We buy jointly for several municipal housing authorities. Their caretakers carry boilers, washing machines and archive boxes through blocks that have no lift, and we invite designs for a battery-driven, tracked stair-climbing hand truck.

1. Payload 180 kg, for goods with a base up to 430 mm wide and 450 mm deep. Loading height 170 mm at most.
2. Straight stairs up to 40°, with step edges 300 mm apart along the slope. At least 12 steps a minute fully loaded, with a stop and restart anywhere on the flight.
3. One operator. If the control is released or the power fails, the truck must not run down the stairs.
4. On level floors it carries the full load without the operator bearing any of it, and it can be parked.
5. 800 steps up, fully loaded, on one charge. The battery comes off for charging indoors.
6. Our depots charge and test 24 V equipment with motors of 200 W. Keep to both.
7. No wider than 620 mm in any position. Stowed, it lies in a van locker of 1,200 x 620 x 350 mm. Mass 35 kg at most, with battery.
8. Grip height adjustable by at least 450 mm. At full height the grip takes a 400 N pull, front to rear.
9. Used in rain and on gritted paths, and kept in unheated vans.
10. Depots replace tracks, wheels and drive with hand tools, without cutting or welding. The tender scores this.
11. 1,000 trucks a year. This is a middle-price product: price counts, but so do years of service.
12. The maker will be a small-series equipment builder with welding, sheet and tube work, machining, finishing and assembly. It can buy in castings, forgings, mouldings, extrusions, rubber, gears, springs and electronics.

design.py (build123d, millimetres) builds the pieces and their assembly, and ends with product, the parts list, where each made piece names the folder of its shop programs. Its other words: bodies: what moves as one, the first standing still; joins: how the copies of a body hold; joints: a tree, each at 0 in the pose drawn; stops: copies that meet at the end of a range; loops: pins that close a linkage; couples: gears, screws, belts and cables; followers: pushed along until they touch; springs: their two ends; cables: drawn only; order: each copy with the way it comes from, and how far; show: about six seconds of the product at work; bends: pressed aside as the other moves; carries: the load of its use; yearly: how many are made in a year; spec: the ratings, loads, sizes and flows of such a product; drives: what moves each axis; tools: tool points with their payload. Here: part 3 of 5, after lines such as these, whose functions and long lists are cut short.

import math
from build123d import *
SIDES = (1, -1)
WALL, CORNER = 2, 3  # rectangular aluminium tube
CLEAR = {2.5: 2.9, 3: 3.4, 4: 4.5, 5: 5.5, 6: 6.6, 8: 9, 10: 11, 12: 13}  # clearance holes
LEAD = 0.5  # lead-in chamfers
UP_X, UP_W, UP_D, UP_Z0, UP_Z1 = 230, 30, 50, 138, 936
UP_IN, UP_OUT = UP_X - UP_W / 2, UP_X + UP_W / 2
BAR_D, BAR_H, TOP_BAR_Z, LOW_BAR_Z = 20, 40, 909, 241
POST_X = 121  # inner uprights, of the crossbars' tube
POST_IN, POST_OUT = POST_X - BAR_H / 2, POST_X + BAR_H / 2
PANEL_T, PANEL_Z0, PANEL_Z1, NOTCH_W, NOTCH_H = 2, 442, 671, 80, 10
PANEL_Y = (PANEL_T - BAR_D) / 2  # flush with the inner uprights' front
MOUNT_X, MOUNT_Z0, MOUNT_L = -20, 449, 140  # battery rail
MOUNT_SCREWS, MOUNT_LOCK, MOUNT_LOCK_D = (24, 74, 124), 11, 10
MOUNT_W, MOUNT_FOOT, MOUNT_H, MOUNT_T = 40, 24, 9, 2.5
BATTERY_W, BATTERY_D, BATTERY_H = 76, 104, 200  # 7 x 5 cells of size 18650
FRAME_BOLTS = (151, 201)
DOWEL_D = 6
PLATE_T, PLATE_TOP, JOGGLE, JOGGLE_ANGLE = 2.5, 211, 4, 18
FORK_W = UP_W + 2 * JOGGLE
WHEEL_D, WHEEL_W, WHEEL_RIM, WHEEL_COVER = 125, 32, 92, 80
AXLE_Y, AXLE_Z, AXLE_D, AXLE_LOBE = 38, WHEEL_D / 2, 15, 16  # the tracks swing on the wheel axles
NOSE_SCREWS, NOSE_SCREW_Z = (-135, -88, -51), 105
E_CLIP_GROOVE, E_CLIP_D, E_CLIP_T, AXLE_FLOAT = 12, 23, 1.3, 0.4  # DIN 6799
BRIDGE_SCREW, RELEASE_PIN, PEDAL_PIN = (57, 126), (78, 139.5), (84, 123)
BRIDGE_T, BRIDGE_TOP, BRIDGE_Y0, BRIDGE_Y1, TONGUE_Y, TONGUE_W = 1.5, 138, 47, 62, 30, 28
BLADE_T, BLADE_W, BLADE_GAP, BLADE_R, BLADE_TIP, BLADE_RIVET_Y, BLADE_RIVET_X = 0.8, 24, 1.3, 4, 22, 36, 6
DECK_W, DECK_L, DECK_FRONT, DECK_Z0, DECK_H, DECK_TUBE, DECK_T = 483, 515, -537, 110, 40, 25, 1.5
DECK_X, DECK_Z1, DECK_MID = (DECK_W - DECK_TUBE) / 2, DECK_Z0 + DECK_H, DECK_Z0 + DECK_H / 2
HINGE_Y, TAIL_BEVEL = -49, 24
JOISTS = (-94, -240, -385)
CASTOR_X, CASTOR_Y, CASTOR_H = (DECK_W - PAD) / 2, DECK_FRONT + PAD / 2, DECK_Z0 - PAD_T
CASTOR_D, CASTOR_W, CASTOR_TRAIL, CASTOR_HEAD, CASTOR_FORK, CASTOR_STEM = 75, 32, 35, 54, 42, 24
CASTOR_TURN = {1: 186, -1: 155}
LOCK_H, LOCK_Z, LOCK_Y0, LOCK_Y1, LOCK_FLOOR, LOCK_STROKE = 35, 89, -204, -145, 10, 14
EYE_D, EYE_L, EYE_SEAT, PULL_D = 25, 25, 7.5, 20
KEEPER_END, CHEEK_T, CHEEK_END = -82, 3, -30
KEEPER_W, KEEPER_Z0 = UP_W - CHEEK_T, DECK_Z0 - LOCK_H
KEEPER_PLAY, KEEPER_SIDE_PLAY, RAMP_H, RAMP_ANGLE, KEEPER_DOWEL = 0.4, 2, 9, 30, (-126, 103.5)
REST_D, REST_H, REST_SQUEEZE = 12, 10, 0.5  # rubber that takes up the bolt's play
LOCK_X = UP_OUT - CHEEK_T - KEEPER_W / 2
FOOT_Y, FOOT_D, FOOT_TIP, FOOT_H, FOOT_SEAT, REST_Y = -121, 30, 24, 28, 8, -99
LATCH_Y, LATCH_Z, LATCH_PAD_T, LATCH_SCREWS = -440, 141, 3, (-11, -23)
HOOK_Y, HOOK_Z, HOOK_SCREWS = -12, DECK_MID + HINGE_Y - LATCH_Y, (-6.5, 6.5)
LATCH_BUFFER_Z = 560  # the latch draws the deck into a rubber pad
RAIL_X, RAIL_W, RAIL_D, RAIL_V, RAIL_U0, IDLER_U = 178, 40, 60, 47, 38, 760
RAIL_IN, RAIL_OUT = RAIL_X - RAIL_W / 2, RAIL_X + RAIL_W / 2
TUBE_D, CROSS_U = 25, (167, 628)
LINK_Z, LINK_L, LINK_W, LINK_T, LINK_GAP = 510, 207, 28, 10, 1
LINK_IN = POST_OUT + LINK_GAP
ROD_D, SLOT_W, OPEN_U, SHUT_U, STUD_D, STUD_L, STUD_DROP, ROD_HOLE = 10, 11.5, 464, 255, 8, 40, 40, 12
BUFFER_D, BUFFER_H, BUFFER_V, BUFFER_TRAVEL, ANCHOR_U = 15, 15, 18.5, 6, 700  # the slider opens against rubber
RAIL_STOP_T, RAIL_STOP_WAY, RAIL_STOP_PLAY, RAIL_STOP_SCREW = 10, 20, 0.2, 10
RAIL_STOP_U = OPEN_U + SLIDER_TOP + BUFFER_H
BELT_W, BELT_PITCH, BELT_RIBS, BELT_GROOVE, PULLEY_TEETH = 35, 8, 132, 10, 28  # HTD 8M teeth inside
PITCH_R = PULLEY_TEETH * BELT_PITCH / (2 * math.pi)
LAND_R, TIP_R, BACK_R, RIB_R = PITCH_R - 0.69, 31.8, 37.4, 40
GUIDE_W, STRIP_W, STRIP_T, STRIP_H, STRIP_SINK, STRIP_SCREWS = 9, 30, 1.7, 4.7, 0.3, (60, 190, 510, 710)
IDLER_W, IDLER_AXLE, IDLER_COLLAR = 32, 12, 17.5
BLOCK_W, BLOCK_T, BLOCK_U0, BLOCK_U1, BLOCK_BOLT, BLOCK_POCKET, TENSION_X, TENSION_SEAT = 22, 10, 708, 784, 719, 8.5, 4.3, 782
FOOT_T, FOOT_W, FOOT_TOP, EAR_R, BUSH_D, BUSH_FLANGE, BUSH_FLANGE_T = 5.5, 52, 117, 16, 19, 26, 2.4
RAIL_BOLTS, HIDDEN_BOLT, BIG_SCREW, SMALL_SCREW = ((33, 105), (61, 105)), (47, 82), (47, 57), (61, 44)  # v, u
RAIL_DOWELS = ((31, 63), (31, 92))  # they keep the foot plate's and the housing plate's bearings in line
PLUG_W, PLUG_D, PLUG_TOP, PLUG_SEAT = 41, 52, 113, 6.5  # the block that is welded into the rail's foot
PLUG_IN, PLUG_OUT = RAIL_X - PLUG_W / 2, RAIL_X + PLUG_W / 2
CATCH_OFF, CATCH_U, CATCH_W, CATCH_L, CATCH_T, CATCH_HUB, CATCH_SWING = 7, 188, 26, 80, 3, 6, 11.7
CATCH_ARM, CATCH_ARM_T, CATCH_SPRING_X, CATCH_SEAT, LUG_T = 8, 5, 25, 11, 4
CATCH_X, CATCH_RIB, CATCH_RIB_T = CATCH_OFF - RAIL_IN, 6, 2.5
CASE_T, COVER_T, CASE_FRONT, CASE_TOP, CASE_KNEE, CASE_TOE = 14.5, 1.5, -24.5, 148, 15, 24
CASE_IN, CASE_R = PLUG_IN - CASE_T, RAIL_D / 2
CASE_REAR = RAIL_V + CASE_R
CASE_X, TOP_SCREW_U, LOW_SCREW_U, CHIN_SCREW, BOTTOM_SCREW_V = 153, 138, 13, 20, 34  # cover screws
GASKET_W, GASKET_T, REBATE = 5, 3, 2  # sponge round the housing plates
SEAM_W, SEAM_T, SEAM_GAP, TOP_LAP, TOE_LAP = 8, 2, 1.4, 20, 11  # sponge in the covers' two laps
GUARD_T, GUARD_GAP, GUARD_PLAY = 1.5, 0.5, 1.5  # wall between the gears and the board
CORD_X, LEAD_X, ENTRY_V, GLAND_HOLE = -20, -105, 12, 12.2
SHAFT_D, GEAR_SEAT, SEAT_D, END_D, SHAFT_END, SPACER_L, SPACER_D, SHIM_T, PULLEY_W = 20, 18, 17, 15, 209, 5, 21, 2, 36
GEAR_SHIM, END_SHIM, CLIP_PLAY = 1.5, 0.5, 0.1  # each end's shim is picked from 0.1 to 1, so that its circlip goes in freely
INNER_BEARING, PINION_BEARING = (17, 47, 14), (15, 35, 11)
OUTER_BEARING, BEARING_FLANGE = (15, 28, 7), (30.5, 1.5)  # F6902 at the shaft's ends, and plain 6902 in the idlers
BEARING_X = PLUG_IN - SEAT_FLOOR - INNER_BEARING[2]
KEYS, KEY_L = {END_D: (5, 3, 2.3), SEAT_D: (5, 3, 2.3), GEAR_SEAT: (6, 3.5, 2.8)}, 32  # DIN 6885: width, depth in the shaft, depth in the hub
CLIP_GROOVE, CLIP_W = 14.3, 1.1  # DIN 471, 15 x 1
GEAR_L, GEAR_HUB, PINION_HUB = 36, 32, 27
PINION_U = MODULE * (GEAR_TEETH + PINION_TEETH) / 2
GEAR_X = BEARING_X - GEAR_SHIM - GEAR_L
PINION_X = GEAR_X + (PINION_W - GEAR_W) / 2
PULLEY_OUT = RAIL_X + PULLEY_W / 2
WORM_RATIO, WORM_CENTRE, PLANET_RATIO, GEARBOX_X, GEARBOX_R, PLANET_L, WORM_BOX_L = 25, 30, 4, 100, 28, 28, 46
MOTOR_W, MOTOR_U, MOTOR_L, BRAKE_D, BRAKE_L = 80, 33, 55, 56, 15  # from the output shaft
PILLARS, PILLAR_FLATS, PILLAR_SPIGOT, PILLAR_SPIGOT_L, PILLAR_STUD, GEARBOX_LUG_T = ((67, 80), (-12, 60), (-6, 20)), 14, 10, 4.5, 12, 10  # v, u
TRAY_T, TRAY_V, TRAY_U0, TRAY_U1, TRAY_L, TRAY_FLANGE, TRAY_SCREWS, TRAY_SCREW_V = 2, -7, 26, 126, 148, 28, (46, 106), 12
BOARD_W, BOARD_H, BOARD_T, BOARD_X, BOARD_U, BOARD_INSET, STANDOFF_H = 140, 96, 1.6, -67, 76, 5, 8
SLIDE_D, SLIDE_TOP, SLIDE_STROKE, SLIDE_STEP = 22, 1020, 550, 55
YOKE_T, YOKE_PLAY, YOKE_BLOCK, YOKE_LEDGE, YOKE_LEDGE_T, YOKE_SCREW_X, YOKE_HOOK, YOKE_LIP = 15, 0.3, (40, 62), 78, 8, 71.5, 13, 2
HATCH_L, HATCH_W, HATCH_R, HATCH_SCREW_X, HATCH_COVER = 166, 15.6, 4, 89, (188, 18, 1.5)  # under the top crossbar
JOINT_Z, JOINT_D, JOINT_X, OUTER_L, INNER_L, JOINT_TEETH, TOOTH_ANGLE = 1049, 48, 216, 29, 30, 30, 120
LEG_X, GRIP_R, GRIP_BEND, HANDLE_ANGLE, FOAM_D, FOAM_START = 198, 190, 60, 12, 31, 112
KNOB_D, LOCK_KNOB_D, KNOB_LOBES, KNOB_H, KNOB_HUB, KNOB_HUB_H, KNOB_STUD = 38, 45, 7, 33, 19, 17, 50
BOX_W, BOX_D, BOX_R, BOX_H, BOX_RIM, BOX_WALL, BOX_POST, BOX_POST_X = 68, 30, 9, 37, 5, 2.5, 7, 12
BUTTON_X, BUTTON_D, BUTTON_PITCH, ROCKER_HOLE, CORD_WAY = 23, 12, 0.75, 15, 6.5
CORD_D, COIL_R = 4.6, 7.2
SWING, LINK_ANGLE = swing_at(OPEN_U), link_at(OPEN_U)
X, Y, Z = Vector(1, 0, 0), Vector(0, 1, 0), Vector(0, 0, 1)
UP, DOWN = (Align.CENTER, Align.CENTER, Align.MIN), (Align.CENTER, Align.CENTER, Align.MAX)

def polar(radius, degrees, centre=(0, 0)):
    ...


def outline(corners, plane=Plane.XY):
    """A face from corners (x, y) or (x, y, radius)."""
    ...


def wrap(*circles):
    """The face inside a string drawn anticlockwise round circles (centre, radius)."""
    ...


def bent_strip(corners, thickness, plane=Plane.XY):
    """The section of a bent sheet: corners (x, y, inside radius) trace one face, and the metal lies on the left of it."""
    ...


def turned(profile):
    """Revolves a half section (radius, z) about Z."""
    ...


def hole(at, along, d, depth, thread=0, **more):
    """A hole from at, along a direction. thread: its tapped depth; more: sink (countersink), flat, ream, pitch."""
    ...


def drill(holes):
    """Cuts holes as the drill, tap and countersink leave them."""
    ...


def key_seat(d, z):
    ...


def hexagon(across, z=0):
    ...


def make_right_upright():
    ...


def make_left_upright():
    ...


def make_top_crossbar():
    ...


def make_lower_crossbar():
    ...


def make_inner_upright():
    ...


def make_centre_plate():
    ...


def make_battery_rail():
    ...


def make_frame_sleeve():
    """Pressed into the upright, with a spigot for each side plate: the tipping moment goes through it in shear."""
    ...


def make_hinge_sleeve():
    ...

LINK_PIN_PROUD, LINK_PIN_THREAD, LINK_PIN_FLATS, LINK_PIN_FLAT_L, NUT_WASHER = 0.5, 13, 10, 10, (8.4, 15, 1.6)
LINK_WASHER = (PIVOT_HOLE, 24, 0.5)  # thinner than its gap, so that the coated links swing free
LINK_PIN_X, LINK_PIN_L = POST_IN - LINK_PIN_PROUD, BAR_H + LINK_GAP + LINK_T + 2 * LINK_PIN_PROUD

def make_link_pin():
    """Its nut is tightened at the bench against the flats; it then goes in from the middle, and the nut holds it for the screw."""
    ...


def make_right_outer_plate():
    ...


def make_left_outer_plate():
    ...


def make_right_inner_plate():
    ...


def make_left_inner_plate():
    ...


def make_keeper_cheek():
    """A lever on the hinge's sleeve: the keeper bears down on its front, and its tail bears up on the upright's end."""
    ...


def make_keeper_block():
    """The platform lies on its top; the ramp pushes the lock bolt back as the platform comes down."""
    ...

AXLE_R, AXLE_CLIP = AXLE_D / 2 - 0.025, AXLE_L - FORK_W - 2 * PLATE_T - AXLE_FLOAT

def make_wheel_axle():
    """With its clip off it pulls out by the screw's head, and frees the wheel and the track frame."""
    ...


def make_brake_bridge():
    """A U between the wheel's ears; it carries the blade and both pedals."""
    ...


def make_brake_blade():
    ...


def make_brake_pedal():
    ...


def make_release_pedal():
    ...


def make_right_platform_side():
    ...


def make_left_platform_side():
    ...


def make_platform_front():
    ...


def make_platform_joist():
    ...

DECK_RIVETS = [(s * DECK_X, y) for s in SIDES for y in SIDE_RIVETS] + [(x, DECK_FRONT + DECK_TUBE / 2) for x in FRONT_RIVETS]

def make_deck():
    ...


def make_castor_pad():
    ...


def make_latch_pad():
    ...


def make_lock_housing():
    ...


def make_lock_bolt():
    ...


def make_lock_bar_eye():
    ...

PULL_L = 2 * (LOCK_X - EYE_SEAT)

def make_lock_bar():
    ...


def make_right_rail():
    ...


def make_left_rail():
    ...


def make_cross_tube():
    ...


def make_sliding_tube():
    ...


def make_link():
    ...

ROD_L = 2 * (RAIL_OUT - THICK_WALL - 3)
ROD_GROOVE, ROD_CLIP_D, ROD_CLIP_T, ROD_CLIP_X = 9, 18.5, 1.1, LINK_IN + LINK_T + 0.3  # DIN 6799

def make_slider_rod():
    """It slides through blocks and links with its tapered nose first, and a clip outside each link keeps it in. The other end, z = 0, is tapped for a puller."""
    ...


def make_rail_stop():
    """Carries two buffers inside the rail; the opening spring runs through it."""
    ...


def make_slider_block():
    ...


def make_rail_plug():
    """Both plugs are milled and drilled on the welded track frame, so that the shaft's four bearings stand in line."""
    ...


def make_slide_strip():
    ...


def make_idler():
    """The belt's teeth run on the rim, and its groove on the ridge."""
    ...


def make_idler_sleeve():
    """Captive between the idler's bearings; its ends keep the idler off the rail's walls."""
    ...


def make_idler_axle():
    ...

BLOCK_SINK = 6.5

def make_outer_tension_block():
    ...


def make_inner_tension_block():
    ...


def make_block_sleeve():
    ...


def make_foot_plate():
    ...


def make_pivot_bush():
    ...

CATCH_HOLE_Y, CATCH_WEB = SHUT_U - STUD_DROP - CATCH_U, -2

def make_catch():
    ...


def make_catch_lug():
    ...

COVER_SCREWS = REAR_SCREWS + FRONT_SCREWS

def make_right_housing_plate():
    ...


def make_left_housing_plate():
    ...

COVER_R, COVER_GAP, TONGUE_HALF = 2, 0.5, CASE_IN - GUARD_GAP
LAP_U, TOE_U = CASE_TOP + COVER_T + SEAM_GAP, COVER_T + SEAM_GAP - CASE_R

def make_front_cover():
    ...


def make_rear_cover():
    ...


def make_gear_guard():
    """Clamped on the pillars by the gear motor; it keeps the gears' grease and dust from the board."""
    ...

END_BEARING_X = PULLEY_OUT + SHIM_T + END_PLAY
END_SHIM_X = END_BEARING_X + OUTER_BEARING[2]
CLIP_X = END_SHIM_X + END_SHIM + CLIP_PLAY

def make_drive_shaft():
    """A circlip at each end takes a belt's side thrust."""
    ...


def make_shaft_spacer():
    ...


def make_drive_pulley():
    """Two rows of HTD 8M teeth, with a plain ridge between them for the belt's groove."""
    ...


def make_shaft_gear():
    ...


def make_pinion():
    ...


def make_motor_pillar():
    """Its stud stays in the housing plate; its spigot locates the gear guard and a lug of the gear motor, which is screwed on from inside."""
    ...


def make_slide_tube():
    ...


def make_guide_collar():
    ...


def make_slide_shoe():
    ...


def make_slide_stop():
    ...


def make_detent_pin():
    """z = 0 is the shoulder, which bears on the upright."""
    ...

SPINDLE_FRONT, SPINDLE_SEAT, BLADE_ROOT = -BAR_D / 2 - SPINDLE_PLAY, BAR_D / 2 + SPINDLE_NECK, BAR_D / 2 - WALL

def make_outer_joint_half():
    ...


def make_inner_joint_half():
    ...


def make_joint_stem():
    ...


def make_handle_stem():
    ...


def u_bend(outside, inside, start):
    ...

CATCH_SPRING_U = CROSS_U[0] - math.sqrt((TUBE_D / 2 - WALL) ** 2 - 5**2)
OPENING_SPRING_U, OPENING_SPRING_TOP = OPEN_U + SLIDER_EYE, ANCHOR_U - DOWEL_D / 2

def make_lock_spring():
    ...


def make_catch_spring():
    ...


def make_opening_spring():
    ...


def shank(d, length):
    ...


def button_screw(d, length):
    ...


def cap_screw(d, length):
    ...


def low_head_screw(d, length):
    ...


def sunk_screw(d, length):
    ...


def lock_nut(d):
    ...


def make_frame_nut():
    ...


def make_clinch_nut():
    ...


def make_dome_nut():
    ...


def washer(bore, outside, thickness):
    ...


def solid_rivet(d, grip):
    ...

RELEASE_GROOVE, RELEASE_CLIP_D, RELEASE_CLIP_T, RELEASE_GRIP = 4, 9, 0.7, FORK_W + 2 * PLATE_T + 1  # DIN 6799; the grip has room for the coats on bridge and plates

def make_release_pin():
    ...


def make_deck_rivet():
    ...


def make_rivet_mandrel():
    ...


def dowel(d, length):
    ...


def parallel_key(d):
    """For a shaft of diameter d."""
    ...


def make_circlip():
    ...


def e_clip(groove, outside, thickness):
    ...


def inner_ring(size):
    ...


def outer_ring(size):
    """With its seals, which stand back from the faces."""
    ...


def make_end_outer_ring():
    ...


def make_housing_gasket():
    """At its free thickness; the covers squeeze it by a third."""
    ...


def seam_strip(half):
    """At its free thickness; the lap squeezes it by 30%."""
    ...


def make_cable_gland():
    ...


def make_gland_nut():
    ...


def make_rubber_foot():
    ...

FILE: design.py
def make_rest_buffer():
    with BuildPart() as buffer:
        turned([(2.5, 0), (REST_D / 2, 0), (REST_D / 2, REST_H, 1), (0, REST_H), (0, 5.5), (2.5, 5.5)])
    return buffer.part


def make_rail_buffer():
    with BuildPart() as buffer:
        turned([*shank(4, RAIL_STOP_T), (2, 0), (BUFFER_D / 2, 0), (BUFFER_D / 2, BUFFER_H, 1), (0, BUFFER_H)])
    return buffer.part


def make_latch_buffer():
    with BuildPart() as buffer:
        turned([(0, 0), (4, 0), (3.35, -3), (0, -3)])
    return buffer.part


def make_wheel_tread():
    r, w = WHEEL_D / 2, WHEEL_W / 2
    with BuildPart() as tread:
        turned([(WHEEL_RIM / 2, -w), (r, -w, 12), (r, w, 12), (WHEEL_RIM / 2, w)])
    return tread.part


def make_wheel_centre():
    r, w = WHEEL_RIM / 2, WHEEL_W / 2
    half = [(AXLE_D / 2 + 2.6, 12), (18, 12), (18, 2.5), (r - 5, 2.5), (r - 5, w - 1.5), (r, w)]
    with BuildPart() as centre:
        turned(half + [(x, -z) for x, z in half[::-1]])
    return centre.part


def make_wheel_hub():
    """The bearings' inner sleeve, with a thread guard at each end."""
    w, r, sleeve = FORK_W / 2, WHEEL_COVER / 2, AXLE_D / 2 + 2.5
    half = [(AXLE_D / 2 + 0.05, w), (12, w), (r, w - 2.5, 1), (r, w - 6), (r - 1.5, w - 6), (r - 1.5, w - 4), (14, w - 3), (14, 12.2), (sleeve, 12.2)]
    with BuildPart() as hub:
        turned(half + [(p[0], -p[1], *p[2:]) for p in half[::-1]])
    return hub.part


CASTOR_AXLE = CASTOR_D / 2 - CASTOR_H


def make_castor_head():
    r = CASTOR_HEAD / 2
    with BuildPart() as head:
        turned([(0, -14.7), (11, -14.7), (11, -11.2), (7, -11.2), (7, -8), (r, -8, 1.5), (r, 0, 4), (6, 0), (6, CASTOR_STEM - 1), (5, CASTOR_STEM), (0, CASTOR_STEM)])
    return head.part


def make_castor_fork():
    top, nose, r = -8.2, CASTOR_TRAIL + 10, CASTOR_HEAD / 2 + 1

    def plan(inset):
        w = CASTOR_FORK / 2 - inset
        with BuildSketch(Plane.XY.offset(top - inset)) as sketch:
            Circle(r - inset)
            with Locations((0, 0)):
                Rectangle(nose + inset, 2 * w, align=(Align.MIN, Align.CENTER))
            fillet(sketch.vertices().filter_by(lambda v: 1 < v.X < r), 25)
        return sketch.sketch

    side = [(-r - 1, top + 1), (r - 6, top + 1), (nose - 6, top - 5, 4), (nose, CASTOR_AXLE - 24, 10), (-16, top - 17, 20), (-r - 1, top - 11)]
    with BuildPart() as fork:
        extrude(plan(0), amount=-CASTOR_H)
        fillet(fork.faces().sort_by(Axis.Z)[-1].edges(), 3)
        extrude(outline(side, Plane.XZ), amount=r + 1, both=True, mode=Mode.INTERSECT)
        extrude(Pos(0, 0, -5) * plan(2.5), amount=-CASTOR_H, mode=Mode.SUBTRACT)
        drill([hole((0, 0, top), -Z, 14.2, 12, flat=True), hole((0, 0, -11), -Z, 23, 10, flat=True), hole((CASTOR_TRAIL, r, CASTOR_AXLE), -Y, 8, 2 * r)])
    return fork.part


def make_castor_axle():
    w = CASTOR_FORK / 2
    with BuildPart() as axle:
        extrude(hexagon(14, w), amount=5.3)
        with Locations((0, 0, w)):  # the head's chamfer
            Cone(7 + 2 * 5.3, 7, 5.3, align=UP, mode=Mode.INTERSECT)
            Cylinder(4, CASTOR_FORK + 11, align=DOWN)
        add(Plane(origin=(0, 0, -w), z_dir=-Z) * lock_nut(8))
    return axle.part


def make_castor_wheel():
    r, w = CASTOR_D / 2, CASTOR_W / 2
    half = [(4.1, CASTOR_FORK / 2 - 2.7), (10, CASTOR_FORK / 2 - 2.7), (11, w - 1), (r - 14, w - 2), (r - 14, w - 4), (r - 12, w - 4), (r - 12, w), (r - 7.5, w), (r - 7.5, w - 0.6), (r - 0.8, w - 0.6, 5)]
    with BuildPart() as wheel:
        turned([*half, (r + 0.05, 0, 40), *((p[0], -p[1], *p[2:]) for p in half[::-1])])
        with PolarLocations(r - 19, 4):  # ribs on the thread guards
            Box(7, 1.2, CASTOR_W - 1)
    return wheel.part


# Toggle latch, about its lever's pivot: x toward the hook, z out from the pad. The bail hangs folded back over the lever.
LATCH_PIVOT, BAIL_PIVOT, BAIL_L, BAIL_ANGLE = 5.5, (-4.5, 4.5), 22, 166


def make_latch_base():
    with BuildPart() as base:
        extrude(outline([(-27, -5, 2), (3, -5), (3, 5), (-27, 5, 2)]), amount=2.5)
        with Locations((0, 0, 2.5)):
            Box(5, 10, 3, align=UP)
        with Locations((0, 0, LATCH_PIVOT)):
            Cylinder(2.5, 10, rotation=(90, 0, 0))
            Cylinder(1, 13, rotation=(90, 0, 0))
        with Locations(*[(x, 0) for x in LATCH_SCREWS]):
            Hole(1.5)
    return base.part


def make_latch_lever():
    with BuildPart() as lever:
        extrude(outline([(3, 2.8, 2), (3, 9.2, 3), (-20, 9.2, 20), (-28, 7, 5), (-35, 8.5), (-35, 7.5), (-28, 2.8)], Plane.XZ), amount=6.2, both=True)
        extrude(outline([(5, 0), (5, 10), (-1, 10), (-1, 8.3), (-20, 8.3), (-28, 6), (-36, 7.6), (-36, 0)], Plane.XZ), amount=5.2, both=True, mode=Mode.SUBTRACT)
        extrude(outline([(5, -7), (5, 7), (-35, 7, 6.9), (-35, -7, 6.9)]), amount=12, mode=Mode.INTERSECT)
        drill([hole((0, 7, LATCH_PIVOT), -Y, 2.1, 14), hole((BAIL_PIVOT[0], 7, BAIL_PIVOT[1]), -Y, 2, 14)])
    return lever.part


def make_latch_bail():
    with BuildPart() as bail:
        with BuildLine() as path:
            FilletPolyline((0, 4), (0, 8.4), (BAIL_L, 8.4), (BAIL_L, -8.4), (0, -8.4), (0, -4), radius=1.8)
        with BuildSketch(Plane((0, 4, 0), z_dir=Y)):
            Circle(0.9)
        sweep(path=path.wire())
    return bail.part


def make_latch_hook():
    with BuildPart() as hook:
        with BuildSketch():
            Ellipse(6.5, 14)
            with Locations(*[(0, y) for y in HOOK_SCREWS]):
                Circle(CLEAR[2.5] / 2, mode=Mode.SUBTRACT)
        extrude(amount=1)
        extrude(bent_strip([(-4, 6), (-4, 8, 0.9), (-10, 8, 1.5), (-10, 0, 1.5), (-5, 0)], 1, Plane.XZ), amount=4, both=True)
    return hook.part


def star_knob(d):
    r = d / 2
    with BuildPart() as knob:
        turned([(0, 0), (KNOB_HUB / 2 - 1, 0), (KNOB_HUB / 2, KNOB_HUB_H - 3, 3), (r + 0.1, KNOB_HUB_H + 1, 1), (r + 0.1, KNOB_H - 2, 4), (0, KNOB_H)])
        with BuildSketch() as star:
            Circle(r)
            with PolarLocations(1.2 * r, KNOB_LOBES):
                Circle(0.35 * r, mode=Mode.SUBTRACT)
            fillet(star.vertices(), 2.5)
        extrude(amount=KNOB_H + 1, mode=Mode.INTERSECT)
        Cylinder(6, 16, align=UP, mode=Mode.SUBTRACT)
    return knob.part


def make_knob_stud():
    with BuildPart() as stud:
        turned([*shank(8, KNOB_STUD), (4, 0), (6, 0), (6, 16), (0, 16)])
    return stud.part


def make_knob_bush():
    with BuildPart() as bush:
        turned([(4, 0), (6, 0), (6, 16), (0, 16), (0, 14), (4, 14)])
    return bush.part


def make_foam_grip():
    with BuildPart() as foam:
        add(u_bend(FOAM_D, SLIDE_D, FOAM_START))
        with BuildSketch(Plane.XY.offset(-GRIP_R - BOX_RIM + 0.2)):  # cut out for the switch box
            RectangleRounded(BOX_W + 0.2, BOX_D + 0.2, BOX_R)
        extrude(amount=-FOAM_D, mode=Mode.SUBTRACT)
        drill([hole((x, 0, FOAM_D / 2 - GRIP_R), -Z, 8 if x else CORD_WAY, 10) for x in (-BOX_POST_X, 0, BOX_POST_X)])
    return foam.part


def make_cord_grommet():
    """Moulded on the coiled cord; its flange, inside the switch box, takes the cord's pull."""
    bore, r, seat = CORD_D / 2, CORD_WAY / 2, SLIDE_D / 2
    with BuildPart() as grommet:
        turned([(bore, -FOAM_D / 2), (r, -FOAM_D / 2), (r, seat), (r + 2, seat), (r + 2, seat + 1.2), (bore, seat + 1.2)])
    return grommet.part


def make_button_body():
    with BuildPart() as body:
        turned([(0, -16), (5, -16), (5, -10), (BUTTON_D / 2, -10), (BUTTON_D / 2, 0), (8.5, 0), (8.5, 2), (7, 4), (5.6, 4), (5.6, 0.5), (0, 0.5)])
        with Locations((0, -2.5, -16), (0, 2.5, -16)):
            Box(2.2, 0.5, 4, align=DOWN)
    return body.part


def make_button_cap():
    with BuildPart() as cap:
        turned([(0, 2), (5.5, 2), (5.5, 8.5, 1.2), (0, 9)])
    return cap.part


def make_rocker_body():
    r = ROCKER_HOLE / 2 - 0.15
    with BuildPart() as body:
        turned([(0, -12), (r, -12), (r, 0), (10, 0), (10, 2, 1), (0, 2)])
        for s in SIDES:  # sprung wings
            extrude(outline([(s * (r - 1), -BOX_WALL), (s * (r + 0.7), -BOX_WALL), (s * (r - 0.3), -11), (s * (r - 1), -11)], Plane.YZ), amount=2, both=True)
        Sphere(6.7, mode=Mode.SUBTRACT)
        with Locations((0, -3.5, -12), (0, 3.5, -12)):
            Box(4.8, 0.8, 6, align=DOWN)
    return body.part


def make_rocker():
    with BuildPart() as rocker:
        Sphere(6.5)
        extrude(outline([(-8, -3), (8, -3), (8, 5.5), (0, 2.5, 10), (-8, 2.5)], Plane.YZ), amount=8, both=True, mode=Mode.INTERSECT)
    return rocker.part


# The 16 mm round plug: its ring screws on the pack's socket, M16 x 1.
PLUG_THREAD, PLUG_RING, PLUG_INSERT, PLUG_PINS, PLUG_L = 16, 18.5, 12.9, 3.5, 38


def make_plug_shell():
    bore, body = PLUG_INSERT / 2, 7.3
    with BuildPart() as shell:
        turned([(3.5, PLUG_L), (5.6, PLUG_L), (5.6, 32), (body, 30), (body, 11), (PLUG_RING / 2, 11, 1), (PLUG_RING / 2, 3, 0.5), (PLUG_THREAD / 2, 3), (PLUG_THREAD / 2, 9), (bore, 9), (bore, 26), (3.5, 30)])
        with BuildSketch(Plane.XY.offset(14)):  # grip
            with PolarLocations(body, 18):
                Rectangle(0.7, 0.9)
        extrude(amount=13, mode=Mode.SUBTRACT)
    return shell.part


def make_plug_insert():
    with BuildPart() as insert:
        Cylinder(PLUG_INSERT / 2, 22, align=UP)
        with PolarLocations(PLUG_PINS, 3):
            Cylinder(1.3, 9, align=UP, mode=Mode.SUBTRACT)
        with Locations((-PLUG_INSERT / 2, 0, 0)):  # keyway
            Cylinder(1.2, 9, align=UP, mode=Mode.SUBTRACT)
    return insert.part


PACK_SOCKET, PACK_SOCKET_L = (-15, 50), 9


def make_battery():
    """Hangs on the rail by its T-slot; origin at the foot of the rail's back."""
    with BuildPart() as pack:
        with Locations((0, 0.5, 0)):
            Box(BATTERY_W, BATTERY_D, BATTERY_H, align=(Align.CENTER, Align.MIN, Align.MIN))
        fillet(pack.edges(), 8)
        wing, foot, lip = MOUNT_W / 2 + 0.3, MOUNT_FOOT / 2 + 0.3, MOUNT_H - MOUNT_T - 0.2
        half = [(foot, 0), (foot, lip), (wing, lip), (wing, MOUNT_H + 0.3), (8, MOUNT_H + 0.3), (8, MOUNT_H + 5)]
        extrude(outline(half + [(-x, y) for x, y in half[::-1]]), amount=MOUNT_L, mode=Mode.SUBTRACT)
        with Locations(PACK_SOCKET):  # keyed and threaded, for the lead's plug
            Cylinder(PLUG_THREAD / 2, PACK_SOCKET_L, align=DOWN)
            Cylinder(PLUG_INSERT / 2 + 0.1, PACK_SOCKET_L, align=DOWN, mode=Mode.SUBTRACT)
            with PolarLocations(PLUG_PINS, 3):
                Cylinder(1.25, PACK_SOCKET_L - 1, align=DOWN)
            with Locations((-PLUG_INSERT / 2 - 0.1, 0, 0)):
                Cylinder(1.1, PACK_SOCKET_L, align=DOWN)
        with Locations(Plane((0, BATTERY_D, 30), z_dir=Y)):  # key lock
            Cylinder(9, 3, align=UP)
        drill([hole((0, BATTERY_D + 3, 30), -Y, 3, 6), *(hole((x, BATTERY_D + 0.5, BATTERY_H - 30), -Y, 4, 1, flat=True) for x in (-15, -5, 5, 15))])  # keyhole, charge lamps
    return pack.part


def belt_point(s, r):
    """The point s along the pitch line from the pulley, r from the line between the wheels; x = v and y = u."""
    arc = math.pi * PITCH_R
    s %= 2 * (IDLER_U + arc)
    if s < IDLER_U:
        return r, s
    if s < IDLER_U + arc:
        return polar(r, math.degrees((s - IDLER_U) / PITCH_R), (0, IDLER_U))
    if s < 2 * IDLER_U + arc:
        return -r, 2 * IDLER_U + arc - s
    return polar(r, 180 + math.degrees((s - 2 * IDLER_U - arc) / PITCH_R))


def make_belt():
    length = 2 * IDLER_U + PULLEY_TEETH * BELT_PITCH
    rib = [(-3.2, BACK_R), (-1.7, RIB_R), (1.7, RIB_R), (3.2, BACK_R), (length / BELT_RIBS / 2, BACK_R)]
    tooth = [(-2.85, LAND_R + 0.06), (-2, TIP_R + 1.1), (-0.9, TIP_R + 0.03), (0.9, TIP_R + 0.03), (2, TIP_R + 1.1), (2.85, LAND_R + 0.06)]
    outside = Wire.make_polygon([belt_point(k * length / BELT_RIBS + s, r) for k in range(BELT_RIBS) for s, r in rib])
    inside = Wire.make_polygon([belt_point(k * BELT_PITCH + s, r) for k in range(round(length / BELT_PITCH)) for s, r in tooth])
    with BuildPart() as belt:
        extrude(Face(outside, [inside]), amount=BELT_W / 2, both=True, clean=False)
        with BuildSketch():
            with Locations((0, IDLER_U / 2)):
                SlotCenterToCenter(IDLER_U, 2 * LAND_R + 0.3, rotation=90)
        extrude(amount=BELT_GROOVE / 2, both=True, mode=Mode.SUBTRACT)
    return belt.part


# The gear motor is drawn about its output shaft, z = 0 on the mounting face: x = v, y = u.
# The worm drives a planetary stage, so that its bronze wheel bears 13 N m while the shaft gives 49.
# With the controller's tray and its own three screws out, it draws 55 inward and leaves by the rear cover.
WORM_Z, GEARBOX_L, WHEEL_R = -PLANET_L - WORM_BOX_L / 2, PLANET_L + WORM_BOX_L, 21.2
WORM_AXIS = Plane((-WORM_CENTRE, 0, WORM_Z), x_dir=X, z_dir=Y)
GEARBOX_LUGS = [(v - RAIL_V, u - PINION_U) for v, u in PILLARS]


def make_gearbox_case():
    with BuildPart() as case:
        turned([(0, -GEARBOX_L), (18, -GEARBOX_L), (GEARBOX_R - 1, 8 - GEARBOX_L, 3), (GEARBOX_R - 1, -PLANET_L), (GEARBOX_R, -PLANET_L), (GEARBOX_R, 0), (0, 0)])
        with Locations(WORM_AXIS.offset(-25)):
            Cylinder(15, MOTOR_U + 25, align=UP)
        with Locations(WORM_AXIS.offset(MOTOR_U)):
            Cylinder(25, 4, align=DOWN)
        for lug in GEARBOX_LUGS:
            extrude(wrap((lug, 8), (tuple(0.3 * c for c in lug), 11)), amount=-GEARBOX_LUG_T)
        drill([hole((0, 0, 0), -Z, 18.1, 12, flat=True), hole((0, 0, -10), -Z, 46, 16, flat=True), hole((0, 0, -20), -Z, 15.1, GEARBOX_L - 25, flat=True), hole((0, 0, WORM_Z + 10), -Z, 46, 20, flat=True)])
        drill([hole((x, y, 0), -Z, d, depth, flat=True) for x, y in GEARBOX_LUGS for d, depth in ((CLEAR[6], GEARBOX_LUG_T), (PILLAR_SPIGOT + 0.2, PILLAR_SPIGOT_L - GUARD_T + 0.5))])
        drill([hole(WORM_AXIS.offset(MOTOR_U).origin, -Y, 10.1, MOTOR_U + 22, flat=True), hole(WORM_AXIS.offset(16).origin, -Y, 20, 30, flat=True)])
    return case.part


def make_worm_wheel():
    """Bronze wheel on the sun gear's shaft; the teeth aren't drawn."""
    half = [(7.5, 9.8), (14, 9.8), (14, 7), (WHEEL_R, 7)]
    with BuildPart() as wheel:
        turned([(0, -14.2), (7.5, -14.2), *((r, WORM_Z + z) for r, z in half), *((r, WORM_Z - z) for r, z in half[::-1]), (7.5, 5.2 - GEARBOX_L), (0, 5.2 - GEARBOX_L)])
    return wheel.part


def make_planet_carrier():
    """With the output shaft; the planets aren't drawn."""
    seat, clip = PINION_X - GEARBOX_X, PINION_X - GEARBOX_X + GEAR_L
    journal, end = (PINION_BEARING[0] - 0.025) / 2, CASE_IN + PINION_BEARING[2] - GEARBOX_X  # f7
    with BuildPart() as carrier:
        turned([(0, -14), (7.6, -14), (7.6, -25.8), (22.5, -25.8), (22.5, -10.2), (9, -10.2), (9, seat), (END_D / 2, seat), (END_D / 2, clip), (CLIP_GROOVE / 2, clip),
                (CLIP_GROOVE / 2, clip + CLIP_W), (journal, clip + CLIP_W), (journal, end), (journal - LEAD, end + LEAD), (0, end + LEAD)])
        key_seat(END_D, seat + GEAR_L / 2)
    return carrier.part


def make_motor_stator():
    with BuildPart() as stator:
        with BuildSketch(WORM_AXIS.offset(MOTOR_U)):
            Rectangle(MOTOR_W, MOTOR_W)
            Circle(MOTOR_W * 0.6, mode=Mode.INTERSECT)
        extrude(amount=MOTOR_L)
        drill([hole(WORM_AXIS.offset(MOTOR_U).origin, Y, 10.1, MOTOR_L, flat=True), hole(WORM_AXIS.offset(MOTOR_U + 8).origin, Y, 45, MOTOR_L - 16, flat=True)])
    return stator.part


def make_motor_rotor():
    """Magnet rotor, worm and brake disc on one shaft, along z."""
    tail, worm = MOTOR_U + MOTOR_L, WORM_CENTRE - WHEEL_R - 0.2
    with BuildPart() as rotor:
        turned([(0, -21.8), (5, -21.8), (5, -13), (worm, -13), (worm, 15), (5, 15), (5, MOTOR_U + 12), (22, MOTOR_U + 12), (22, tail - 12), (5, tail - 12), (5, tail + 1), (21, tail + 1), (21, tail + 4), (0, tail + 4)])
    return rotor.part


def make_motor_brake():
    with BuildPart() as brake:
        turned([(21.5, 0), (BRAKE_D / 2, 0), (BRAKE_D / 2, BRAKE_L, 1), (0, BRAKE_L), (0, 4.2), (21.5, 4.2)])
    return brake.part


# Places


def seat(at, out, across=None):
    """Puts a piece at a point, with its z along out and its x along across."""
    return Location(Plane(Vector(at), x_dir=across, z_dir=out))


def beside(x):
    """For pieces drawn in the side view."""
    return seat((x, 0, 0), X, Y)


def on_rail(side, x, way):
    """For pieces drawn about a rail's middle, with z pointing outward (way 1) or inward (way -1)."""
    return TRACK * seat((side * x, RAIL_V, 0), X * side * way, Y * side * way)


def keyed(d, z):
    """For a key in its seat, on a shaft of diameter d along z."""
    return seat((d / 2 - KEYS[d][1], 0, z), X, Z)


def point(place, at=(0, 0, 0)):
    return [round(c, 3) for c in (place * Pos(*at)).position]


def heading(place, along):
    return [round(c, 5) for c in (place * Pos(*along)).position - place.position]


TRACK = Pos(0, AXLE_Y, AXLE_Z) * Rot(-SWING, 0, 0)
LINKS = Pos(0, 0, LINK_Z) * Rot(LINK_ANGLE, 0, 0)
SHAFT = TRACK * seat((0, RAIL_V, 0), X, Z)
MOTOR = TRACK * beside(GEARBOX_X) * Pos(RAIL_V, PINION_U)
OUTPUT = MOTOR * Rot(0, 0, 90)
ROTOR = MOTOR * Location(WORM_AXIS)
CATCH = TRACK * seat((CATCH_X, RAIL_V, CATCH_U), -Y, X)
BOARD = TRACK * seat((BOARD_X, TRAY_V + STANDOFF_H, BOARD_U), Y, -X)
HANDLE = Pos(0, 0, JOINT_Z) * Rot(-HANDLE_ANGLE, 0, 0)
BOX = HANDLE * seat((0, 0, -GRIP_R), -Z, X)
LATCH = seat((DECK_W / 2 + LATCH_PAD_T, LATCH_Y, LATCH_Z), X, Z)
BAIL = LATCH * Pos(BAIL_PIVOT[0], 0, BAIL_PIVOT[1]) * Rot(0, -BAIL_ANGLE, 0)
HOOK = seat((UP_OUT, HOOK_Y, HOOK_Z), X, Y)
MOUNT = Pos(MOUNT_X, PANEL_Y + PANEL_T / 2, MOUNT_Z0)
PLUG_BACK, PLUG_TURN, PLUG_DROOP = (73, -18.6, 258), 30, 29
PLUG_AXIS, PLUG_LIFT = Vector(-3, -7.5, 2).normalized(), 93
PLUG = Pos(*PLUG_BACK) * Rot(0, 0, -PLUG_TURN) * Rot(0, PLUG_DROOP - 90, 0) * Pos(0, 0, -PLUG_L)
WHEELS = [seat((s * UP_X, AXLE_Y, AXLE_Z), X) for s in SIDES]
CASTORS = [Pos(s * CASTOR_X, CASTOR_Y, CASTOR_H) * Rot(0, 0, CASTOR_TURN[s]) for s in SIDES]
CASTOR_WHEELS = [castor * Pos(CASTOR_TRAIL, 0, CASTOR_AXLE) * Rot(90 * s, 0, 0) for s, castor in zip(SIDES, CASTORS)]
IDLERS = [TRACK * seat((s * RAIL_X, RAIL_V, IDLER_U), X * s, Z) for s in SIDES]
IDLER_BEARINGS = [idler * Pos(0, 0, z) for idler in IDLERS for z in (IDLER_W / 2 - OUTER_BEARING[2], -IDLER_W / 2)]
SHAFT_ENDS = [TRACK * seat((0, RAIL_V, 0), X * s, Z) for s in SIDES]
STRIPS = [TRACK * Pos(s * RAIL_X, RAIL_V + way * RAIL_D / 2, 0) * Rot(0, 0, 90 - 90 * way) for s in SIDES for way in SIDES]
BOLTS = [(s, y, z) for s in SIDES for y, z in ((0, FRAME_BOLTS[0]), (0, FRAME_BOLTS[1]), (HINGE_Y, DECK_MID))]
RAIL_STOPS = [TRACK * Pos(s * RAIL_X, RAIL_V, RAIL_STOP_U) for s in SIDES]
OUTER_HALVES = [seat((s * JOINT_X, 0, JOINT_Z), X * -s, -Z) for s in SIDES]
INNER_HALVES = [HANDLE * seat((s * JOINT_X, 0, 0), X * s, -Z) for s in SIDES]
YOKES = seat((0, YOKE_T / 2, TOP_BAR_Z), -Y, X)
HATCH = Pos(0, 0, TOP_BAR_Z - BAR_H / 2 - HATCH_COVER[2])
KNOBS = [seat((s * (JOINT_X - INNER_L), 0, JOINT_Z), X * -s) for s in SIDES]
LOCK_KNOB = seat((0, SPINDLE_SEAT, TOP_BAR_Z), Y, X)
PLATE_FACE, EAR_FACE, FOOT_FACE, LUG_Z = UP_OUT + PLATE_T, UP_X + FORK_W / 2 + PLATE_T, PLUG_OUT + FOOT_T, CATCH_W / 2 + 0.5
BUTTON_TRAVEL = 1.5

if __name__ == "__main__":
    inner_upright, frame_sleeve, link_pin, joist, castor_pad = make_inner_upright(), make_frame_sleeve(), make_link_pin(), make_platform_joist(), make_castor_pad()
    cheek, keeper, wheel_axle, bridge, blade = make_keeper_cheek(), make_keeper_block(), make_wheel_axle(), make_brake_bridge(), make_brake_blade()
    brake_pedal, release_pedal, lock_housing, lock_bolt, eye = make_brake_pedal(), make_release_pedal(), make_lock_housing(), make_lock_bolt(), make_lock_bar_eye()
    cross_tube, link, slider, plug, strip, lug = make_cross_tube(), make_link(), make_slider_block(), make_rail_plug(), make_slide_strip(), make_catch_lug()
    idler, idler_axle, outer_block, inner_block = make_idler(), make_idler_axle(), make_outer_tension_block(), make_inner_tension_block()
    foot_plate, bush, spacer, pulley, pillar, belt = make_foot_plate(), make_pivot_bush(), make_shaft_spacer(), make_drive_pulley(), make_motor_pillar(), make_belt()
    slide_tube, collar, shoe, stop, detent, rail_stop = make_slide_tube(), make_guide_collar(), make_slide_shoe(), make_slide_stop(), make_detent_pin(), make_rail_stop()
    outer_half, inner_half, stem, handle_stem, knob, stud = make_outer_joint_half(), make_inner_joint_half(), make_joint_stem(), make_handle_stem(), star_knob(KNOB_D), make_knob_stud()
    tread, centre, hub, foot, deck_rivet = make_wheel_tread(), make_wheel_centre(), make_wheel_hub(), make_rubber_foot(), make_deck_rivet()
    castor_head, castor_fork, castor_axle, castor_wheel = make_castor_head(), make_castor_fork(), make_castor_axle(), make_castor_wheel()

    frame_bolt, m8_nut, strip_screw, cover_screw, rail_bolt = button_screw(8, 45), lock_nut(8), sunk_screw(2.5, 8), button_screw(4, 6), button_screw(6, 60)
    button_body, button_cap, circlip, mandrel, frame_nut = make_button_body(), make_button_cap(), make_circlip(), make_rivet_mandrel(), make_frame_nut()
    assembly = Compound(children=[
        Pos(UP_X, 0, 0) * make_right_upright(),  # Right upright-1
        Pos(-UP_X, 0, 0) * make_left_upright(),  # Left upright-1
        Pos(0, 0, TOP_BAR_Z) * make_top_crossbar(),  # Top crossbar-1
        Pos(0, 0, LOW_BAR_Z) * make_lower_crossbar(),  # Lower crossbar-1
        *[Pos(s * POST_X, 0, 0) * Rot(0, 0, 90 - 90 * s) * inner_upright for s in SIDES],  # Inner upright
        seat((0, PANEL_Y + PANEL_T / 2, PANEL_Z0), -Y, X) * make_centre_plate(),  # Centre plate-1
        MOUNT * make_battery_rail(),  # Battery rail-1
        *[MOUNT * seat((0, -PANEL_T, z), -Y) * button_screw(5, 12) for z in MOUNT_SCREWS],  # Battery rail screw
        *[MOUNT * seat((0, MOUNT_T + 0.5, z), Y) * lock_nut(5) for z in MOUNT_SCREWS],  # Battery rail nut
        MOUNT * make_battery(),  # Battery-1
        *[seat((s * UP_X, 0, z), X * s) * frame_sleeve for s in SIDES for z in FRAME_BOLTS],  # Frame sleeve
        *[seat((s * PLATE_FACE, HINGE_Y, DECK_MID), X * -s) * make_hinge_sleeve() for s in SIDES],  # Hinge sleeve
        *[seat((s * PLATE_FACE, y, z), X * s) * frame_bolt for s, y, z in BOLTS],  # Frame bolt
        *[seat((s * (UP_IN - PLATE_T), y, z), X * -s, Z) * frame_nut for s, y, z in BOLTS],  # Frame nut
        beside(UP_OUT) * make_right_outer_plate(),  # Right outer plate-1
        beside(-PLATE_FACE) * make_left_outer_plate(),  # Left outer plate-1
        beside(UP_IN - PLATE_T) * make_right_inner_plate(),  # Right inner plate-1
        beside(-UP_IN) * make_left_inner_plate(),  # Left inner plate-1
        *[beside(x) * cheek for x in (UP_OUT - CHEEK_T, -UP_OUT)],  # Keeper cheek
        *[Pos(s * LOCK_X, 0, 0) * keeper for s in SIDES],  # Keeper block
        *[seat((s * (UP_OUT - 0.1), *KEEPER_DOWEL), X * -s) * dowel(DOWEL_D, 35) for s in SIDES],  # Keeper dowel
        *[seat((s * PLATE_FACE, y, NOSE_SCREW_Z), X * s) * button_screw(4, 12) for s in SIDES for y in NOSE_SCREWS[:2]],  # Keeper screw
        *[seat((s * (UP_IN - PLATE_T), y, NOSE_SCREW_Z), X * -s) * button_screw(4, 10) for s in SIDES for y in NOSE_SCREWS[:2]],  # Inner keeper screw
        *[seat((s * PLATE_FACE, NOSE_SCREWS[2], NOSE_SCREW_Z), X * s) * button_screw(4, 5) for s in SIDES],  # Cheek screw
        *[Pos(s * LOCK_X, REST_Y, DECK_Z0 + REST_SQUEEZE - REST_H) * make_rest_buffer() for s in SIDES],  # Rest buffer
        *[seat((s * LOCK_X, REST_Y, KEEPER_Z0), -Z) * button_screw(5, 30) for s in SIDES],  # Rest screw
        *[Pos(s * LOCK_X, FOOT_Y, KEEPER_Z0) * foot for s in SIDES],  # Rubber foot
        *[seat((s * LOCK_X, FOOT_Y, KEEPER_Z0 - FOOT_SEAT), -Z) * button_screw(6, 20) for s in SIDES],  # Foot screw
        HOOK * make_latch_hook(),  # Latch hook-1
        *[HOOK * Pos(0, y, 1) * button_screw(2.5, 5) for y in HOOK_SCREWS],  # Hook screw
        seat((UP_X, -UP_D / 2, LATCH_BUFFER_Z), Y) * make_latch_buffer(),  # Latch buffer-1
        *[seat((s * RAIL_OUT, AXLE_Y, AXLE_Z), X * s) * wheel_axle for s in SIDES],  # Wheel axle
        *[seat((s * EAR_FACE, AXLE_Y, AXLE_Z), X * s) * button_screw(10, 16) for s in SIDES],  # Axle screw
        *[seat((s * (RAIL_OUT + AXLE_CLIP - E_CLIP_T), AXLE_Y, AXLE_Z), X * s, Z) * e_clip(E_CLIP_GROOVE, E_CLIP_D, E_CLIP_T) for s in SIDES],  # Axle clip
        *[place * hub for place in WHEELS],  # Wheel hub
        *[place * centre for place in WHEELS],  # Wheel centre
        *[place * tread for place in WHEELS],  # Wheel tread
        *[Pos(s * UP_X, 0, 0) * bridge for s in SIDES],  # Brake bridge
        *[Pos(s * UP_X, 0, 0) * blade for s in SIDES],  # Brake blade
        *[Pos(s * UP_X + x, BLADE_RIVET_Y, BRIDGE_TOP) * solid_rivet(3, BRIDGE_T + BLADE_T) for s in SIDES for x in (-BLADE_RIVET_X, BLADE_RIVET_X)],  # Blade rivet
        *[seat((s * UP_X + way * (FORK_W / 2 - BRIDGE_T), *BRIDGE_SCREW), X * -way) * make_clinch_nut() for s in SIDES for way in (s, -s)],  # Bridge nut
        *[seat((s * UP_X + way * (FORK_W / 2 + PLATE_T), *BRIDGE_SCREW), X * way) * button_screw(4, 6) for s in SIDES for way in (s, -s)],  # Bridge screw
        *[seat((s * (UP_X + FORK_W / 2), *PEDAL_PIN), X * s) * solid_rivet(4, FORK_W) for s in SIDES],  # Pedal pin
        *[seat((s * EAR_FACE, *RELEASE_PIN), X * s) * make_release_pin() for s in SIDES],  # Release pin
        *[seat((s * (EAR_FACE - RELEASE_GRIP), *RELEASE_PIN), X * -s, -Z) * e_clip(RELEASE_GROOVE, RELEASE_CLIP_D, RELEASE_CLIP_T) for s in SIDES],  # Release clip
        *[beside(s * UP_X) * Pos(*PEDAL_PIN) * brake_pedal for s in SIDES],  # Brake pedal
        *[beside(s * UP_X) * Pos(*RELEASE_PIN) * release_pedal for s in SIDES],  # Release pedal
        Pos(DECK_X, 0, DECK_MID) * make_right_platform_side(),  # Right platform side-1
        Pos(-DECK_X, 0, DECK_MID) * make_left_platform_side(),  # Left platform side-1
        Pos(0, DECK_FRONT + DECK_TUBE / 2, DECK_MID) * make_platform_front(),  # Platform front-1
        *[Pos(0, y, DECK_Z1 - BAR_D / 2) * joist for y in JOISTS],  # Platform joist
        Pos(0, 0, DECK_Z1) * make_deck(),  # Deck-1
        *[Pos(x, y, DECK_Z1 + DECK_T) * deck_rivet for x, y in DECK_RIVETS],  # Deck rivet
        *[Pos(x, y, DECK_Z1 + DECK_T) * mandrel for x, y in DECK_RIVETS],  # Rivet mandrel
        *[Pos(s * CASTOR_X, CASTOR_Y, CASTOR_H) * castor_pad for s in SIDES],  # Castor pad
        *[place * castor_head for place in CASTORS],  # Castor head
        *[place * castor_fork for place in CASTORS],  # Castor fork
        *[place * castor_axle for place in CASTOR_WHEELS],  # Castor axle
        *[place * castor_wheel for place in CASTOR_WHEELS],  # Castor wheel
        *[Pos(s * CASTOR_X, CASTOR_Y, DECK_Z0) * lock_nut(12) for s in SIDES],  # Castor nut
        LATCH * Pos(0, 0, -LATCH_PAD_T) * make_latch_pad(),  # Latch pad-1
        LATCH * make_latch_base(),  # Latch base-1
        LATCH * make_latch_lever(),  # Latch lever-1
        BAIL * make_latch_bail(),  # Latch bail-1
        *[LATCH * seat((x, 0, -LATCH_PAD_T - WALL), -Z) * button_screw(3, 8) for x in LATCH_SCREWS],  # Latch screw
        *[Pos(s * LOCK_X, 0, 0) * lock_housing for s in SIDES],  # Lock housing
        *[seat((s * LOCK_X, LOCK_Y0, LOCK_Z), Y) * lock_bolt for s in SIDES],  # Lock bolt
        *[seat((s * LOCK_X, LOCK_Y0 + LOCK_FLOOR, LOCK_Z), Y) * make_lock_spring() for s in SIDES],  # Lock spring
        *[seat((s * LOCK_X, LOCK_Y0, LOCK_Z), -Y, X * -s) * eye for s in SIDES],  # Lock bar eye
        seat((-PULL_L / 2, LOCK_Y0 - EYE_L / 2, LOCK_Z), X, Z) * make_lock_bar(),  # Lock bar-1
        *[seat((s * LOCK_X, LOCK_Y0 - EYE_L, LOCK_Z), -Y) * make_dome_nut() for s in SIDES],  # Dome nut
        TRACK * Pos(RAIL_X, RAIL_V, 0) * make_right_rail(),  # Right rail-1
        TRACK * Pos(-RAIL_X, RAIL_V, 0) * make_left_rail(),  # Left rail-1
        *[TRACK * seat((-RAIL_IN, RAIL_V, u), X, way) * cross_tube for u, way in zip(CROSS_U, (Z, -Z))],  # Cross tube
        *[CATCH * Pos(0, 0, z) * lug for z in (LUG_Z, -LUG_Z - LUG_T)],  # Catch lug
        CATCH * make_catch(),  # Catch-1
        CATCH * Pos(0, 0, LUG_Z + LUG_T) * button_screw(5, 45),  # Catch screw-1
        CATCH * seat((0, 0, -LUG_Z - LUG_T), -Z, Y) * lock_nut(5),  # Catch nut-1
        TRACK * Pos(CATCH_X + CATCH_SPRING_X, RAIL_V, CATCH_SPRING_U) * make_catch_spring(),  # Catch spring-1
        *[LINKS * beside(x) * link for x in (LINK_IN, -LINK_IN - LINK_T)],  # Link
        LINKS * seat((-LINK_IN, LINK_L, 0), X) * make_sliding_tube(),  # Sliding tube-1
        *[seat((s * LINK_PIN_X, 0, LINK_Z), X * s, Z) * link_pin for s in SIDES],  # Link pin
        *[seat((s * LINK_PIN_X, 0, LINK_Z), X * -s) * washer(*NUT_WASHER) for s in SIDES],  # Link nut washer
        *[seat((s * POST_OUT, 0, LINK_Z), X * s) * washer(*LINK_WASHER) for s in SIDES],  # Link washer
        *[seat((s * (LINK_PIN_X - NUT_WASHER[2]), 0, LINK_Z), X * -s, Z) * m8_nut for s in SIDES],  # Link nut
        *[seat((s * (LINK_PIN_X + LINK_PIN_L), 0, LINK_Z), X * s) * button_screw(8, 12) for s in SIDES],  # Link screw
        TRACK * seat((-ROD_L / 2, RAIL_V, OPEN_U), X) * make_slider_rod(),  # Slider rod-1
        *[on_rail(s, RAIL_X, 1) * Pos(0, OPEN_U) * slider for s in SIDES],  # Slider block
        *[TRACK * seat((s * ROD_CLIP_X, RAIL_V, OPEN_U), X * s, -Y) * e_clip(ROD_GROOVE, ROD_CLIP_D, ROD_CLIP_T) for s in SIDES],  # Rod clip
        TRACK * seat((CATCH_X + CATCH_WEB + CATCH_T, RAIL_V, OPEN_U - STUD_DROP), -X) * dowel(STUD_D, STUD_L),  # Catch stud-1
        *[TRACK * Pos(s * RAIL_X, RAIL_V, OPENING_SPRING_U) * make_opening_spring() for s in SIDES],  # Opening spring
        *[TRACK * seat((s * RAIL_X, RAIL_V + RAIL_D / 2, ANCHOR_U), -Y) * dowel(DOWEL_D, RAIL_D) for s in SIDES],  # Anchor pin
        *[place * rail_stop for place in RAIL_STOPS],  # Rail stop
        *[place * seat((0, way * BUFFER_V, 0), -Z) * make_rail_buffer() for place in RAIL_STOPS for way in SIDES],  # Rail buffer
        *[place * seat((x * RAIL_STOP_SCREW, way * RAIL_D / 2, RAIL_STOP_T / 2), Y * way) * sunk_screw(4, 10) for way in SIDES for place in RAIL_STOPS for x in SIDES],  # Rail stop screw
        *[on_rail(s, PLUG_IN, 1) * plug for s in SIDES],  # Rail plug
        *[TRACK * seat((s * (FOOT_FACE - 0.5), v, u), X * -s) * dowel(DOWEL_D, 55) for s in SIDES for v, u in RAIL_DOWELS],  # Rail dowel
        *[place * strip for place in STRIPS],  # Slide strip
        *[place * seat((0, STRIP_H - STRIP_SINK, u), Y) * strip_screw for place in STRIPS for u in STRIP_SCREWS],  # Strip screw
        *[place * idler for place in IDLERS],  # Idler
        *[place * inner_ring(OUTER_BEARING) for place in IDLER_BEARINGS],  # Idler inner ring
        *[place * outer_ring(OUTER_BEARING) for place in IDLER_BEARINGS],  # Idler outer ring
        *[place * make_idler_sleeve() for place in IDLERS],  # Idler sleeve
        *[place * idler_axle for place in IDLERS],  # Idler axle
        *[on_rail(s, RAIL_OUT, 1) * outer_block for s in SIDES],  # Outer tension block
        *[on_rail(s, RAIL_IN, -1) * inner_block for s in SIDES],  # Inner tension block
        *[on_rail(s, RAIL_OUT, 1) * Pos(0, BLOCK_BOLT, BLOCK_T - BLOCK_SINK) * cap_screw(6, 50) for s in SIDES],  # Block bolt
        *[on_rail(s, RAIL_IN, 1) * Pos(0, BLOCK_BOLT) * make_block_sleeve() for s in SIDES],  # Block sleeve
        *[place * seat((TENSION_SEAT - IDLER_U, 0, way * (RAIL_W / 2 + TENSION_X)), X) * cap_screw(4, 30) for place in IDLERS for way in SIDES],  # Tension screw
        *[TRACK * beside(s * RAIL_X) * Pos(RAIL_V, 0) * belt for s in SIDES],  # Track belt
        *[TRACK * beside(x) * foot_plate for x in (PLUG_OUT, -FOOT_FACE)],  # Foot plate
        *[TRACK * seat((s * PLUG_OUT, 0, 0), X * s) * bush for s in SIDES],  # Pivot bush
        *[TRACK * seat((s * FOOT_FACE, v, u), X * s) * rail_bolt for s in SIDES for v, u in RAIL_BOLTS],  # Rail bolt
        *[TRACK * seat((s * FOOT_FACE, *BIG_SCREW), X * s) * low_head_screw(8, 20) for s in SIDES],  # Foot plate bolt
        *[TRACK * seat((s * FOOT_FACE, *SMALL_SCREW), X * s) * low_head_screw(5, 16) for s in SIDES],  # Foot plate screw
        *[TRACK * seat((s * (PLUG_OUT - PLUG_SEAT), *HIDDEN_BOLT), X * s) * cap_screw(6, 45) for s in SIDES],  # Housing bolt
        TRACK * beside(CASE_IN) * make_right_housing_plate(),  # Right housing plate-1
        TRACK * beside(-CASE_IN) * make_left_housing_plate(),  # Left housing plate-1
        *[TRACK * beside(x) * make_housing_gasket() for x in (CASE_IN, -CASE_IN - GASKET_W)],  # Housing gasket
        TRACK * Pos(0, CASE_REAR - COVER_R - SEAM_W / 2, CASE_TOP + COVER_T) * seam_strip(PLUG_IN),  # Top seam strip-1
        TRACK * seat((0, CASE_TOE + TOE_LAP / 2, TOE_U - COVER_T), -Z, X) * seam_strip(TONGUE_HALF),  # Toe seam strip-1
        TRACK * make_front_cover(),  # Front cover-1
        TRACK * make_rear_cover(),  # Rear cover-1
        *[TRACK * seat((s * CASE_X, p.X + out.X * COVER_T, p.Y + out.Y * COVER_T), (0, out.X, out.Y)) * cover_screw for p, out in COVER_SCREWS for s in SIDES],  # Cover screw
        *[TRACK * Pos(x, ENTRY_V, CASE_TOP + COVER_T) * make_cable_gland() for x in (CORD_X, LEAD_X)],  # Cable gland
        *[TRACK * seat((x, ENTRY_V, CASE_TOP), -Z) * make_gland_nut() for x in (CORD_X, LEAD_X)],  # Gland nut
        SHAFT * make_drive_shaft(),  # Drive shaft-1
        *[place * Pos(0, 0, BEARING_X) * inner_ring(INNER_BEARING) for place in SHAFT_ENDS],  # Shaft inner ring
        *[place * Pos(0, 0, BEARING_X) * outer_ring(INNER_BEARING) for place in SHAFT_ENDS],  # Shaft outer ring
        *[place * Pos(0, 0, END_BEARING_X) * inner_ring(OUTER_BEARING) for place in SHAFT_ENDS],  # End inner ring
        *[place * Pos(0, 0, END_BEARING_X) * make_end_outer_ring() for place in SHAFT_ENDS],  # End outer ring
        *[place * Pos(0, 0, PULLEY_OUT) * washer(END_D, 21, SHIM_T) for place in SHAFT_ENDS],  # Pulley shim
        *[place * Pos(0, 0, END_SHIM_X) * washer(END_D, 21, END_SHIM) for place in SHAFT_ENDS],  # End shim
        *[place * Pos(0, 0, CLIP_X) * circlip for place in SHAFT_ENDS],  # Shaft circlip
        *[place * Pos(0, 0, BEARING_X + INNER_BEARING[2]) * spacer for place in SHAFT_ENDS],  # Shaft spacer
        SHAFT * Pos(0, 0, GEAR_X + GEAR_L) * washer(SEAT_D, 24, GEAR_SHIM),  # Gear shim-1
        *[place * Pos(0, 0, PULLEY_OUT - PULLEY_W) * pulley for place in SHAFT_ENDS],  # Drive pulley
        *[place * keyed(SEAT_D, RAIL_X) * parallel_key(SEAT_D) for place in SHAFT_ENDS],  # Pulley key
        SHAFT * Pos(0, 0, GEAR_X) * make_shaft_gear(),  # Shaft gear-1
        SHAFT * keyed(GEAR_SEAT, GEAR_X + GEAR_L / 2) * parallel_key(GEAR_SEAT),  # Gear key-1
        OUTPUT * keyed(END_D, PINION_X + GEAR_L / 2 - GEARBOX_X) * parallel_key(END_D),  # Pinion key-1
        OUTPUT * Pos(0, 0, PINION_X - GEARBOX_X) * make_pinion(),  # Pinion-1
        OUTPUT * Pos(0, 0, PINION_X + GEAR_L - GEARBOX_X) * circlip,  # Pinion circlip-1
        OUTPUT * Pos(0, 0, CASE_IN - GEARBOX_X) * inner_ring(PINION_BEARING),  # Pinion inner ring-1
        OUTPUT * Pos(0, 0, CASE_IN - GEARBOX_X) * outer_ring(PINION_BEARING),  # Pinion outer ring-1
        MOTOR * make_gearbox_case(),  # Gearbox case-1
        OUTPUT * make_planet_carrier(),  # Planet carrier-1
        OUTPUT * make_worm_wheel(),  # Worm wheel-1
        MOTOR * make_motor_stator(),  # Motor stator-1
        ROTOR * make_motor_rotor(),  # Motor rotor-1
        ROTOR * Pos(0, 0, MOTOR_U + MOTOR_L) * make_motor_brake(),  # Motor brake-1
        *[MOTOR * Pos(x, y, GUARD_T) * pillar for x, y in GEARBOX_LUGS],  # Motor pillar
        TRACK * beside(GEARBOX_X) * make_gear_guard(),  # Gear guard-1
